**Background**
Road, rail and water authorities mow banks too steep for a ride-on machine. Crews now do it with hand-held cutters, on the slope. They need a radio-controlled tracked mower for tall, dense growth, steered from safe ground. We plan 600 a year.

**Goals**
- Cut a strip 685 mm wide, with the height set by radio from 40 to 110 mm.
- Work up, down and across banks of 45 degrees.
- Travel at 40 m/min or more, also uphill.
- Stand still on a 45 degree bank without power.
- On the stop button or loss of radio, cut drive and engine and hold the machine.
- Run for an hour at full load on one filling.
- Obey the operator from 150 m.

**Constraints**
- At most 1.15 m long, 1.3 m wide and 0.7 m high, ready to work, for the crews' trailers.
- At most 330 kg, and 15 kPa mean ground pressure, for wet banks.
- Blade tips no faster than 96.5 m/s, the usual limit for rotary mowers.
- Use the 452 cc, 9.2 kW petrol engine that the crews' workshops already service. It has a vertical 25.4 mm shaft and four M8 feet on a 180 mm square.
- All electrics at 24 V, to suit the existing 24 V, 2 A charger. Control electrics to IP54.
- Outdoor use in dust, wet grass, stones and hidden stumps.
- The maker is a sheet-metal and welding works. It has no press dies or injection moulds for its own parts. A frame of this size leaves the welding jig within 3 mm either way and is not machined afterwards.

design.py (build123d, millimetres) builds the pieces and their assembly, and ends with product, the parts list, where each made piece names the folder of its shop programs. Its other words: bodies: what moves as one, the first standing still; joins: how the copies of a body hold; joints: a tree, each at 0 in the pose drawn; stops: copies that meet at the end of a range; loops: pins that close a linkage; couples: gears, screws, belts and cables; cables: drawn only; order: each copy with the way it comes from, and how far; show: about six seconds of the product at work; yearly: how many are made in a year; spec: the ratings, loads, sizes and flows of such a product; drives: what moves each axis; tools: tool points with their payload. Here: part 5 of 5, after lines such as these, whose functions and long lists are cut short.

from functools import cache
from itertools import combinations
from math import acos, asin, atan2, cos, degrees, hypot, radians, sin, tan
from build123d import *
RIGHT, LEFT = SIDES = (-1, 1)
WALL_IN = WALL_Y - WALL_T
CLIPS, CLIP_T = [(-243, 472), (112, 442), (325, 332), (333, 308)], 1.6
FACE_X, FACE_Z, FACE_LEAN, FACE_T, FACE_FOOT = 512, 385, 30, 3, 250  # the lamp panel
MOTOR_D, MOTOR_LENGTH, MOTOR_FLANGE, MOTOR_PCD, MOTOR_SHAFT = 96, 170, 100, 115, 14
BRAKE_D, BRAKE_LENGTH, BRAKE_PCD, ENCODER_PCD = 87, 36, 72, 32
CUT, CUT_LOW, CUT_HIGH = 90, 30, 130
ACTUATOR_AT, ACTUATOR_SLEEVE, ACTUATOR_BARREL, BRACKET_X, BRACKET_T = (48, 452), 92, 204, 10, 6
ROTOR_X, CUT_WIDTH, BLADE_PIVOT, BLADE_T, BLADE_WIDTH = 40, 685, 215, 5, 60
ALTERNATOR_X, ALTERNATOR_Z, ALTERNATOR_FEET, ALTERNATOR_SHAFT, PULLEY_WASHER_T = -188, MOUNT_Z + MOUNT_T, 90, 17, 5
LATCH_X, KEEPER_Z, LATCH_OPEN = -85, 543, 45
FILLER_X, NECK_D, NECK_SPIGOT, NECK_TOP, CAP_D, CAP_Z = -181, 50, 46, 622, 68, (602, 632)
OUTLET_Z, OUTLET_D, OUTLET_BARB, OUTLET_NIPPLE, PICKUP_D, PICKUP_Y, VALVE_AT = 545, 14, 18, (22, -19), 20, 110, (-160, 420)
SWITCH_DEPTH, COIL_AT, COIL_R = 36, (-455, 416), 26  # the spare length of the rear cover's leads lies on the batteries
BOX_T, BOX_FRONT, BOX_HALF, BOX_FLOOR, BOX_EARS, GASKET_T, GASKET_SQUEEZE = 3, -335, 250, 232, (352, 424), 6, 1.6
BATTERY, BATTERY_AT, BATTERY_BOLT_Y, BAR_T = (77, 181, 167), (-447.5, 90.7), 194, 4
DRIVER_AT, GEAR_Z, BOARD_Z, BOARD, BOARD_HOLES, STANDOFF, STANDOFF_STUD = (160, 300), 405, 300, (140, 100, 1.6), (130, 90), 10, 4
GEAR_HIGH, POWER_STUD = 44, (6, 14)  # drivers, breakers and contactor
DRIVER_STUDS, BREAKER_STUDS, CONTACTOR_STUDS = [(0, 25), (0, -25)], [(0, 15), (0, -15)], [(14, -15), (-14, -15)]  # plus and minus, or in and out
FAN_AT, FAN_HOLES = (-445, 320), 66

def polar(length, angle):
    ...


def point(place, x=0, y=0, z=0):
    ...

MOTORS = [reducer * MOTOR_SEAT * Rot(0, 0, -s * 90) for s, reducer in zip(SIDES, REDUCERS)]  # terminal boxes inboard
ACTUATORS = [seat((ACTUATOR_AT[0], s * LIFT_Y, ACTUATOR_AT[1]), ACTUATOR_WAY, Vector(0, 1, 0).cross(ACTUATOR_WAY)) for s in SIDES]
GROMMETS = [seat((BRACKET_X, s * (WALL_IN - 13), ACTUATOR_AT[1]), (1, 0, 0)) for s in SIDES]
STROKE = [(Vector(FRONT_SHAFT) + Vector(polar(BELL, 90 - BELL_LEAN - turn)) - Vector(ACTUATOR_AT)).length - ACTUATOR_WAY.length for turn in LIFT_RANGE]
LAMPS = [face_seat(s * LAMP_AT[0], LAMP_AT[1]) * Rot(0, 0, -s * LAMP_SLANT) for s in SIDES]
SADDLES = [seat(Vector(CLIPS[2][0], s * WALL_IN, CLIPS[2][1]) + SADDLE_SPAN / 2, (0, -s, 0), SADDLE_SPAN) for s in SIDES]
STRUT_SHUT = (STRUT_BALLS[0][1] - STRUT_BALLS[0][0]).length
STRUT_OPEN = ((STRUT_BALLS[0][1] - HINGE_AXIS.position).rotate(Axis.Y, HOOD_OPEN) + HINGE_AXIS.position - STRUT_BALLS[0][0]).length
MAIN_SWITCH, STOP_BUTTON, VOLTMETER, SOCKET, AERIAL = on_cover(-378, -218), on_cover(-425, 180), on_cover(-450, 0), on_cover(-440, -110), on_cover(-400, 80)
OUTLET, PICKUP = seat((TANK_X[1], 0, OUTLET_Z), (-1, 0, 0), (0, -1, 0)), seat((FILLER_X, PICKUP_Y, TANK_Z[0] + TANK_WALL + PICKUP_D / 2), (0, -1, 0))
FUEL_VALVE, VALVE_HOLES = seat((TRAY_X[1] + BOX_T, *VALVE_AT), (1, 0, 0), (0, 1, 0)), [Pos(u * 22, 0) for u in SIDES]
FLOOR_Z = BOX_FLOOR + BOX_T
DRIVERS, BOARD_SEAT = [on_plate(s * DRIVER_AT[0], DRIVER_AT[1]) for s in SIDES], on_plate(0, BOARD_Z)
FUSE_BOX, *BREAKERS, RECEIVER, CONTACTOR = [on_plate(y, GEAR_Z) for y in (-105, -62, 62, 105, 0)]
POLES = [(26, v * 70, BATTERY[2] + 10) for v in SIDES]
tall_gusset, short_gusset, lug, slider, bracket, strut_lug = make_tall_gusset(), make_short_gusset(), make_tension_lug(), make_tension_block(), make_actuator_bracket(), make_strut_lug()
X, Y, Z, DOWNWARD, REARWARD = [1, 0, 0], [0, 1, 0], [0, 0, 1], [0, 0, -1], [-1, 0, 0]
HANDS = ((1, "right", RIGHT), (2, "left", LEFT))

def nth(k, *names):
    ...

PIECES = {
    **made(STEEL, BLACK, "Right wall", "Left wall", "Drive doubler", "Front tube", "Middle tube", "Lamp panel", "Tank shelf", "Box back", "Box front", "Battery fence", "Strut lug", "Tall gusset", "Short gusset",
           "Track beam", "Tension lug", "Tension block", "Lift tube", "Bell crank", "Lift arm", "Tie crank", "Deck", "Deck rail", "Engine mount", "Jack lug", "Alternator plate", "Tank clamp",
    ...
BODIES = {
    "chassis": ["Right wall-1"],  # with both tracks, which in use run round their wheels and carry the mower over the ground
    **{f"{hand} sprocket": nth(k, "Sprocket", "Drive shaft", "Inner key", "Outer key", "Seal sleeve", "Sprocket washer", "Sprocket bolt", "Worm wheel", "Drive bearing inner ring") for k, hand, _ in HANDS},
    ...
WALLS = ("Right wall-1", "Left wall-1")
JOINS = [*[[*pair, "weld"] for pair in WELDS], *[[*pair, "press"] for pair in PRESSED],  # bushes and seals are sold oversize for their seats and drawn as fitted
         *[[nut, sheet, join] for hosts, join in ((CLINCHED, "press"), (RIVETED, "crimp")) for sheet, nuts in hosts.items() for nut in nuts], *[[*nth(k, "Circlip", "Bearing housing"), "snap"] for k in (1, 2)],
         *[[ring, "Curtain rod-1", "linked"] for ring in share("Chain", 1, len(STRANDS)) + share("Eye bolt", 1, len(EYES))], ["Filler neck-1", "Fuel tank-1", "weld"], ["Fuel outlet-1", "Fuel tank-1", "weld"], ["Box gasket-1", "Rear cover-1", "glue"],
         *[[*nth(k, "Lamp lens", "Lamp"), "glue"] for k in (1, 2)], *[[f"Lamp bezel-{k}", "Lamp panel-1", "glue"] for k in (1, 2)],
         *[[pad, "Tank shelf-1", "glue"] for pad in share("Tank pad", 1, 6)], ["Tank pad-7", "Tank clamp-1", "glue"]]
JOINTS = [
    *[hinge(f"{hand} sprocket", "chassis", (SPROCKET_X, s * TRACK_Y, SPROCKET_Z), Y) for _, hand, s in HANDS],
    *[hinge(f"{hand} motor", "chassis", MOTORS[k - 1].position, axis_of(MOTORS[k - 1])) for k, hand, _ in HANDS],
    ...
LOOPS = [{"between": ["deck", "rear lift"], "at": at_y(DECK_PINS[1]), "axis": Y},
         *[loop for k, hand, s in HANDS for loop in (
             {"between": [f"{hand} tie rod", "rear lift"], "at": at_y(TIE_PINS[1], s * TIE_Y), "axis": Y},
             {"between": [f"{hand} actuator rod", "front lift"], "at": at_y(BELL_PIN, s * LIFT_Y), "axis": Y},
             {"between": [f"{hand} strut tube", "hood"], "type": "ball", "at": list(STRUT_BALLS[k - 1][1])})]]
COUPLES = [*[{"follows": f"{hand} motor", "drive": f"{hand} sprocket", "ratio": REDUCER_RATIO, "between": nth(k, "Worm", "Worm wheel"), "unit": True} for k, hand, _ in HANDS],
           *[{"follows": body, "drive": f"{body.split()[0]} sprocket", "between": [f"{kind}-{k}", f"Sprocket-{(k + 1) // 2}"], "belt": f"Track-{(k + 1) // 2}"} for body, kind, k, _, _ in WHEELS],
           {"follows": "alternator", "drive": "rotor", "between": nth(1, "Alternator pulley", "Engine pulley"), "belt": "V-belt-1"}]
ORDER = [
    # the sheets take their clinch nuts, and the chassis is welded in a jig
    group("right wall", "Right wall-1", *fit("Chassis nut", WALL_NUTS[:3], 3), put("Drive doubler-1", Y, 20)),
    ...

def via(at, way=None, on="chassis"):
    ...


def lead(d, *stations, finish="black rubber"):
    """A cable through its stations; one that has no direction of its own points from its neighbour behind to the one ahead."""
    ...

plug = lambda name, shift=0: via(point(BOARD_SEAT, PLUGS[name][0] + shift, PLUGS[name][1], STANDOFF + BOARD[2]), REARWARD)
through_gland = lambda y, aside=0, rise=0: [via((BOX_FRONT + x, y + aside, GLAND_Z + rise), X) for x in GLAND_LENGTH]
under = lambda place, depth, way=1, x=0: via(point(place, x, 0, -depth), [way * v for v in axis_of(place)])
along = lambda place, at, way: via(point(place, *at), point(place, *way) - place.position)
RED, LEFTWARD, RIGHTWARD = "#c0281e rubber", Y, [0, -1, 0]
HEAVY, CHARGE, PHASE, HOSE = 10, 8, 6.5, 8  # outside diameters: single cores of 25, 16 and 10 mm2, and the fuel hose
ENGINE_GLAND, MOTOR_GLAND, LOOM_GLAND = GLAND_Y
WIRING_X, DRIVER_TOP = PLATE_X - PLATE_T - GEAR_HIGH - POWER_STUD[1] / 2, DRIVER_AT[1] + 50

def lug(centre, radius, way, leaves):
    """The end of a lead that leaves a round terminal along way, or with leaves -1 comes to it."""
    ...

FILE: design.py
def pole(k, n, way, leaves=1):
    return lug(Vector(BATTERY_AT[0], SIDES[k] * BATTERY_AT[1], FLOOR_Z - 4.5) + Vector(POLES[n]), 6, way, leaves)


def terminal(unit, at, way, leaves=1):
    return lug(point(unit, *at, GEAR_HIGH + POWER_STUD[1] / 2), POWER_STUD[0] / 2, way, leaves)


def coil(y, hand, d):
    """Two turns of spare length, so that the rear cover can be lifted off and laid aside with its leads on."""
    turn = lambda k: polar(1, hand * 90 * k)
    return [via((COIL_AT[0] + COIL_R * turn(k)[0], y + COIL_R * turn(k)[1], COIL_AT[1] + (d + 0.5) * (8 - k) / 4), (*turn(k + 1), 0)) for k in range(9)]


def side_leads(k, hand, s):
    motor, lamp, driver, inward, outward = MOTORS[k - 1], LAMPS[k - 1], DRIVERS[k - 1], (0, -s, 0), (0, s, 0)
    clip_y = s * (WALL_IN - 7.5)

    def loom(rise):
        return [plug(f"{hand} loom", 1.4 * s * rise), via((-381, s * 85, 357 + rise), outward), via((-383, s * 190, 362 + rise), outward), *through_gland(s * LOOM_GLAND, s * 2.5, rise),
                via((-276, s * 262, 414 + rise)), via((-276, s * 335, 446 + rise)), via((CLIPS[0][0] - 7, clip_y, CLIPS[0][1] - 15 + rise), X), via((-40, clip_y, 455 + rise), X),
                *[via(point(GROMMETS[k - 1], z=x) + Vector(0, 0, rise), X) for x in (-2, BRACKET_T + 2)]]

    def phase(n, rise):
        return lead(PHASE, via((-373, s * (MOTOR_GLAND + 8 * n), DRIVER_TOP), Z), *through_gland(s * MOTOR_GLAND, s * 4.5 * n, rise), along(motor, (60, 0, 45 + 8 * n), (-1, 0, 0)))

    return [phase(-1, -2.2), phase(0, 4.3), phase(1, -2.2),
            lead(5.5, via((-368, s * 216, DRIVER_TOP), Z), *through_gland(s * LOOM_GLAND, -s * 3.5), along(motor, (60, -s * 11, 52), (-1, 0, 0))),
            lead(3.5, along(motor, (53, 0, 62), Z), along(motor, (58, 0, 165), Z), along(motor, (BRAKE_D / 2, 0, MOTOR_LENGTH + 20), REARWARD)),
            lead(3.5, along(motor, (53, 9, 62), Z), along(motor, (56, 12, 210), Z), along(motor, (32, 8, 236), REARWARD), along(motor, (6, 0, MOTOR_LENGTH + BRAKE_LENGTH + 10), DOWNWARD)),
            lead(5, *loom(-2.7), via((52, s * 356, 447)), via((70, s * 356, 418)), via(point(ACTUATORS[k - 1], 45, s * 23, 33), inward, f"{hand} actuator")),
            lead(5, *loom(2.7), via((62, s * 367, 450)), via((CLIPS[1][0] - 7, clip_y, CLIPS[1][1] - 15), X), via((CLIPS[1][0] + 7, clip_y, CLIPS[1][1] - 15), X), via((262, s * 367, 328)),
                 *[via(point(SADDLES[k - 1], 0, s * v, 5), (3, 0, 1)) for v in (7, -7)], via((420, s * 350, 345)), along(lamp, (s * 20, -3, -FACE_T - 12), Z)),
            lead(HEAVY, terminal(CONTACTOR, CONTACTOR_STUDS[1], (0, s * 0.5, -1)), via((WIRING_X, s * 90, 325), outward), terminal(driver, DRIVER_STUDS[0], outward, -1), finish=RED),
            lead(3.5, plug(f"{hand} driver"), via((-378, s * 68, 272)), via((-376, s * (DRIVER_AT[0] - 61), 285), outward))]


# Supply: two 12 V 20 Ah batteries in series, 24 V. Plus runs to the battery studs of both breakers and to the fuse box. Minus runs from the left battery to the alternator's
#     case and the engine, and to the left driver's stud, and from there to the right driver and the fuse box's minus bar.
#   Drive rail, 24 V 2 x 60 A, all in 25 mm2 (good for 170 A): breaker of 125 A > contactor > a driver for each track, which draws 60 A at most and gives its phases 59 A, or
#     120 A for seconds > three single cores of 10 mm2, and a screened cable of 12 x 0.14 mm2 for Hall sensors, encoder and brake > the motor's terminal box > brake
#     (24 V 20 W, from the driver's brake output) and encoder (5 V, from the driver).
#   Charging, 28 V 70 A, in 16 mm2: alternator > charging breaker of 80 A > battery. No switch lies between them, so the alternator never runs into the controller without
#     the battery. Charging socket, 2 A: fuse of 3 A > battery.
#   Control rail, 24 V 10 A: fuse of 15 A > main switch, out and back in one cable > fuse of 10 A on the board > relays for both actuators (3 A each, by reversal), lamps (0.5 A),
#     starter solenoid, ignition, and the coils of contactor (0.5 A) and fuel valve (0.25 A) in parallel; fan; voltmeter.
#   Logic, 5 V 0.5 A from the board's regulator: microcontroller, receiver, and the speed and direction lines to both drivers.
#   Starter, 24 V 60 A: its own lead of 25 mm2 from the breaker of 125 A.
#   The emergency stop breaks the coils of the ignition, starter and lift relays, of the contactor and of the fuel valve, and the main switch takes the supply from all of them:
#     the drives lose power, the brakes close, the lift stands, the ignition is earthed and the petrol is shut off. The breakers' trip buttons isolate the battery for service.
#   A stop relay on the board has its contact in series with the emergency stop. The receiver's stop output alone holds it closed, without the microcontroller.
# Red leads, their returns and the phases are single cores, the others sheathed cables. Their lugs and plugs, and the clamps of the fuel hoses, are not drawn
CABLES = [
    *[cable for hand in HANDS for cable in side_leads(*hand)],
    # battery, breakers and contactor
    lead(HEAVY, pole(0, 1, LEFTWARD), pole(1, 0, LEFTWARD, -1)),
    lead(HEAVY, pole(0, 0, (0.4, 1, 0.15)), terminal(BREAKERS[0], BREAKER_STUDS[0], LEFTWARD, -1), finish=RED),
    lead(HEAVY, terminal(BREAKERS[0], BREAKER_STUDS[0], LEFTWARD), terminal(BREAKERS[1], BREAKER_STUDS[0], LEFTWARD, -1), finish=RED),
    lead(HEAVY, terminal(BREAKERS[0], BREAKER_STUDS[1], LEFTWARD), terminal(CONTACTOR, CONTACTOR_STUDS[0], LEFTWARD, -1), finish=RED),
    lead(HEAVY, pole(1, 1, (0.8, 1, 0.2)), via((WIRING_X - 2, 228, 345), DOWNWARD), terminal(DRIVERS[1], DRIVER_STUDS[1], RIGHTWARD, -1)),
    lead(HEAVY, terminal(DRIVERS[1], DRIVER_STUDS[1], RIGHTWARD), terminal(DRIVERS[0], DRIVER_STUDS[1], RIGHTWARD, -1)),
    # alternator and engine, in loops that follow the deck
    lead(CHARGE, terminal(BREAKERS[1], BREAKER_STUDS[1], LEFTWARD), via((WIRING_X, 95, 388), LEFTWARD), *through_gland(ENGINE_GLAND, -4.5), via((-240, 160, 370)), via((-180, 155, 320)),
         via((ALTERNATOR_X, 62, 282), RIGHTWARD, "deck"), finish=RED),
    lead(CHARGE, pole(1, 1, X), *through_gland(ENGINE_GLAND, 4.5), via((-240, 172, 352)), via((-186, 174, 294)), via((ALTERNATOR_X, 62, 268), RIGHTWARD, "deck")),
    lead(CHARGE, via((ALTERNATOR_X + 21, 58, 255), (1, 3, 0), "deck"), via((-115, 125, 255), X, "deck"), via((ROTOR_X - 102, 94, 255), (1, -1, 0), "deck")),
    lead(HEAVY, terminal(BREAKERS[0], BREAKER_STUDS[1], RIGHTWARD), via((WIRING_X, -95, 388), RIGHTWARD), *through_gland(-ENGINE_GLAND, 0, 3.5), via((-255, -150, 365)), via((-190, -148, 250)),
         via((ROTOR_X - 103, -122, 290), X, "deck"), finish=RED),
    lead(4, plug("engine"), via((-376, -48, 360)), via((-377, -110, 372), RIGHTWARD), *through_gland(-ENGINE_GLAND, -2.5, -4.5), via((-255, -160, 355)), via((-195, -160, 240)), via((ROTOR_X - 103, -122, 275), X, "deck")),
    lead(3.5, along(CONTACTOR, (18, -25, 12), RIGHTWARD), via((-355, -36, 362), RIGHTWARD), via((-356, -80, 362), RIGHTWARD), via((-366, -120, 372), RIGHTWARD),
         *through_gland(-ENGINE_GLAND, 2.5, -4.5), via((-255, -132, 382)), via((-200, -130, 388), X), via((-125, -140, 388)), along(FUEL_VALVE, (0, -12, 40), Y)),
    # fuse box, board and receiver
    lead(4, terminal(BREAKERS[0], BREAKER_STUDS[0], (0, -0.6, 1)), via((-390, -88, 437), (0.3, -1, 0)), along(FUSE_BOX, (4, 15, 20), DOWNWARD), finish=RED),
    lead(4, terminal(DRIVERS[0], DRIVER_STUDS[1], (0, 1, 0.8)), via((-402, -118, 325), Z), via((-392, -112, 372)), along(FUSE_BOX, (10, -20, 20), DOWNWARD)),
    lead(5, plug("supply"), via((-383, -34, 326), RIGHTWARD), via((-376, -76, 340)), along(FUSE_BOX, (-10, -25, 16), Y)),
    lead(3.5, plug("contactor"), via((-376, 6, 358), Z), along(CONTACTOR, (0, -25, 30), Y)),
    lead(3.5, plug("receiver"), via((-380, 50, 290)), via((-368, 85, 345)), along(RECEIVER, (10, -25, 12), Y)),
    lead(3.5, plug("fan"), via((-396, -70, 258), RIGHTWARD), via((-396, -190, 262), RIGHTWARD), via((FAN_AT[0] + 28, 12 - BOX_HALF, FAN_AT[1] - 12), (-1, 0, 1))),
    # to the rear cover
    lead(5.5, along(FUSE_BOX, (17, 15, 12), X), via((-385, -156, 431)), *coil(-195, -1, 5.5), via((-402, -222, 402), X), under(MAIN_SWITCH, SWITCH_DEPTH)),
    lead(4, along(FUSE_BOX, (8, 21, 20), Z), via((-405, -112, 432)), *coil(-135, -1, 4)[:-3], via((-472, -112, 430), (1, 0, 0.7)), along(SOCKET, (-8, 0, -11), X)),
    lead(3.5, plug("meter"), via((-376, -24, 292), Z), via((-372, -34, 330), Z), via((-384, -38, 358), Z), via((-374, -32, 392), Z), via((-374, -32, 415), Z), via((-400, -36, 440), REARWARD), *coil(-68, -1, 3.5)[:-2], along(VOLTMETER, (0, -14, -25), Y)),
    lead(2.5, along(RECEIVER, (-10, 25, 12), Y), via((-385, 102, 444)), via((-418, 88, 428)), *coil(58, -1, 2.5), via((-408, 48, 432)), under(AERIAL, 12)),
    lead(3.5, plug("stop"), via((-376, 32, 362), Z), via((-376, 32, 415), Z), via((-398, 70, 438)), *coil(125, 1, 3.5), along(STOP_BUTTON, (0, -11, -38), Y)),
    # fuel: pick-up > outlet > valve > the engine's pump
    lead(HOSE, along(PICKUP, (0, 0, PICKUP_D / 2), Z), via((FILLER_X, 40, 414), RIGHTWARD), via((FILLER_X - 5, -15, 470), Z), along(OUTLET, (0, 0, OUTLET_BARB), DOWNWARD)),
    lead(HOSE, along(OUTLET, (OUTLET_NIPPLE[0], 0, OUTLET_NIPPLE[1]), X), via((-111, -80, OUTLET_Z), RIGHTWARD), along(FUEL_VALVE, (0, 28, 14), RIGHTWARD)),
    lead(HOSE, along(FUEL_VALVE, (0, -28, 14), RIGHTWARD), via((-100, -185, 325)), via((-45, -205, 265)), via((40, -205, 270), X, "deck"), via((150, -190, 262), None, "deck"),
         via((210, -105, 270), None, "deck"), via((ROTOR_X + 185, -85, 320), Z, "deck")),
]

product = {
    "name": "Radio-controlled tracked slope mower",
    "yearly": 600,
    "pieces": PIECES,
    "bodies": BODIES,
    "joins": JOINS,
    "joints": JOINTS,
    "loops": LOOPS,
    "couples": COUPLES,
    "stops": [{"joint": f"{hand} strut stroke", "at": 0, "between": [f"Hood stop-{k}", WALLS[k - 1]]} for k, hand, _ in HANDS],
    "drives": [*[{"joint": f"{hand} sprocket", "by": nth(k, "Motor", "Motor rotor"), "rated": 109, "peak": 220, "speed": 500, "brake": True} for k, hand, _ in HANDS],
               *[{"joint": f"{hand} lift", "by": nth(k, "Actuator case", "Actuator rod"), "rated": 1500, "peak": 1500, "speed": 6, "brake": True} for k, hand, _ in HANDS],
               {"joint": "rotor", "by": nth(1, "Engine", "Crankshaft"), "rated": 27, "peak": 30, "speed": 15600}],
    "tools": [{"on": "Blade carrier-1", "at": [ROTOR_X, 0, CUT], "payload_kg": 0}],
    "cables": CABLES,
    "order": ORDER,
    "show": [{"move": {"right lift": STROKE[1], "rotor": 360}, "seconds": 1}, {"light": True, "move": {"right lift": -20, "rotor": 1080}, "seconds": 1},
             {"move": {"rotor": 2520, "right sprocket": 540, "left sprocket": 540}, "seconds": 1.5, "steady": True},
             {"move": {"rotor": 3600, "right sprocket": 900, "left sprocket": 180, "right lift": 0}, "seconds": 1, "steady": True},
             {"move": {"right latch": LATCH_OPEN, "left latch": LATCH_OPEN}, "seconds": 0.5}, {"move": {"right strut stroke": STRUT_OPEN - STRUT_SHUT}, "seconds": 1.5}],
    "spec": {"size": [990, 1160, 618], "grams": 275000, "volts": 24, "ip": 54,
             "flows": [{"of": "petrol", "bar": 0.02, "in": [FILLER_X, 0, NECK_TOP - 5], "out": list(point(OUTLET, OUTLET_NIPPLE[0] - 2, 0, OUTLET_NIPPLE[1])), "bore": 4}]},
}
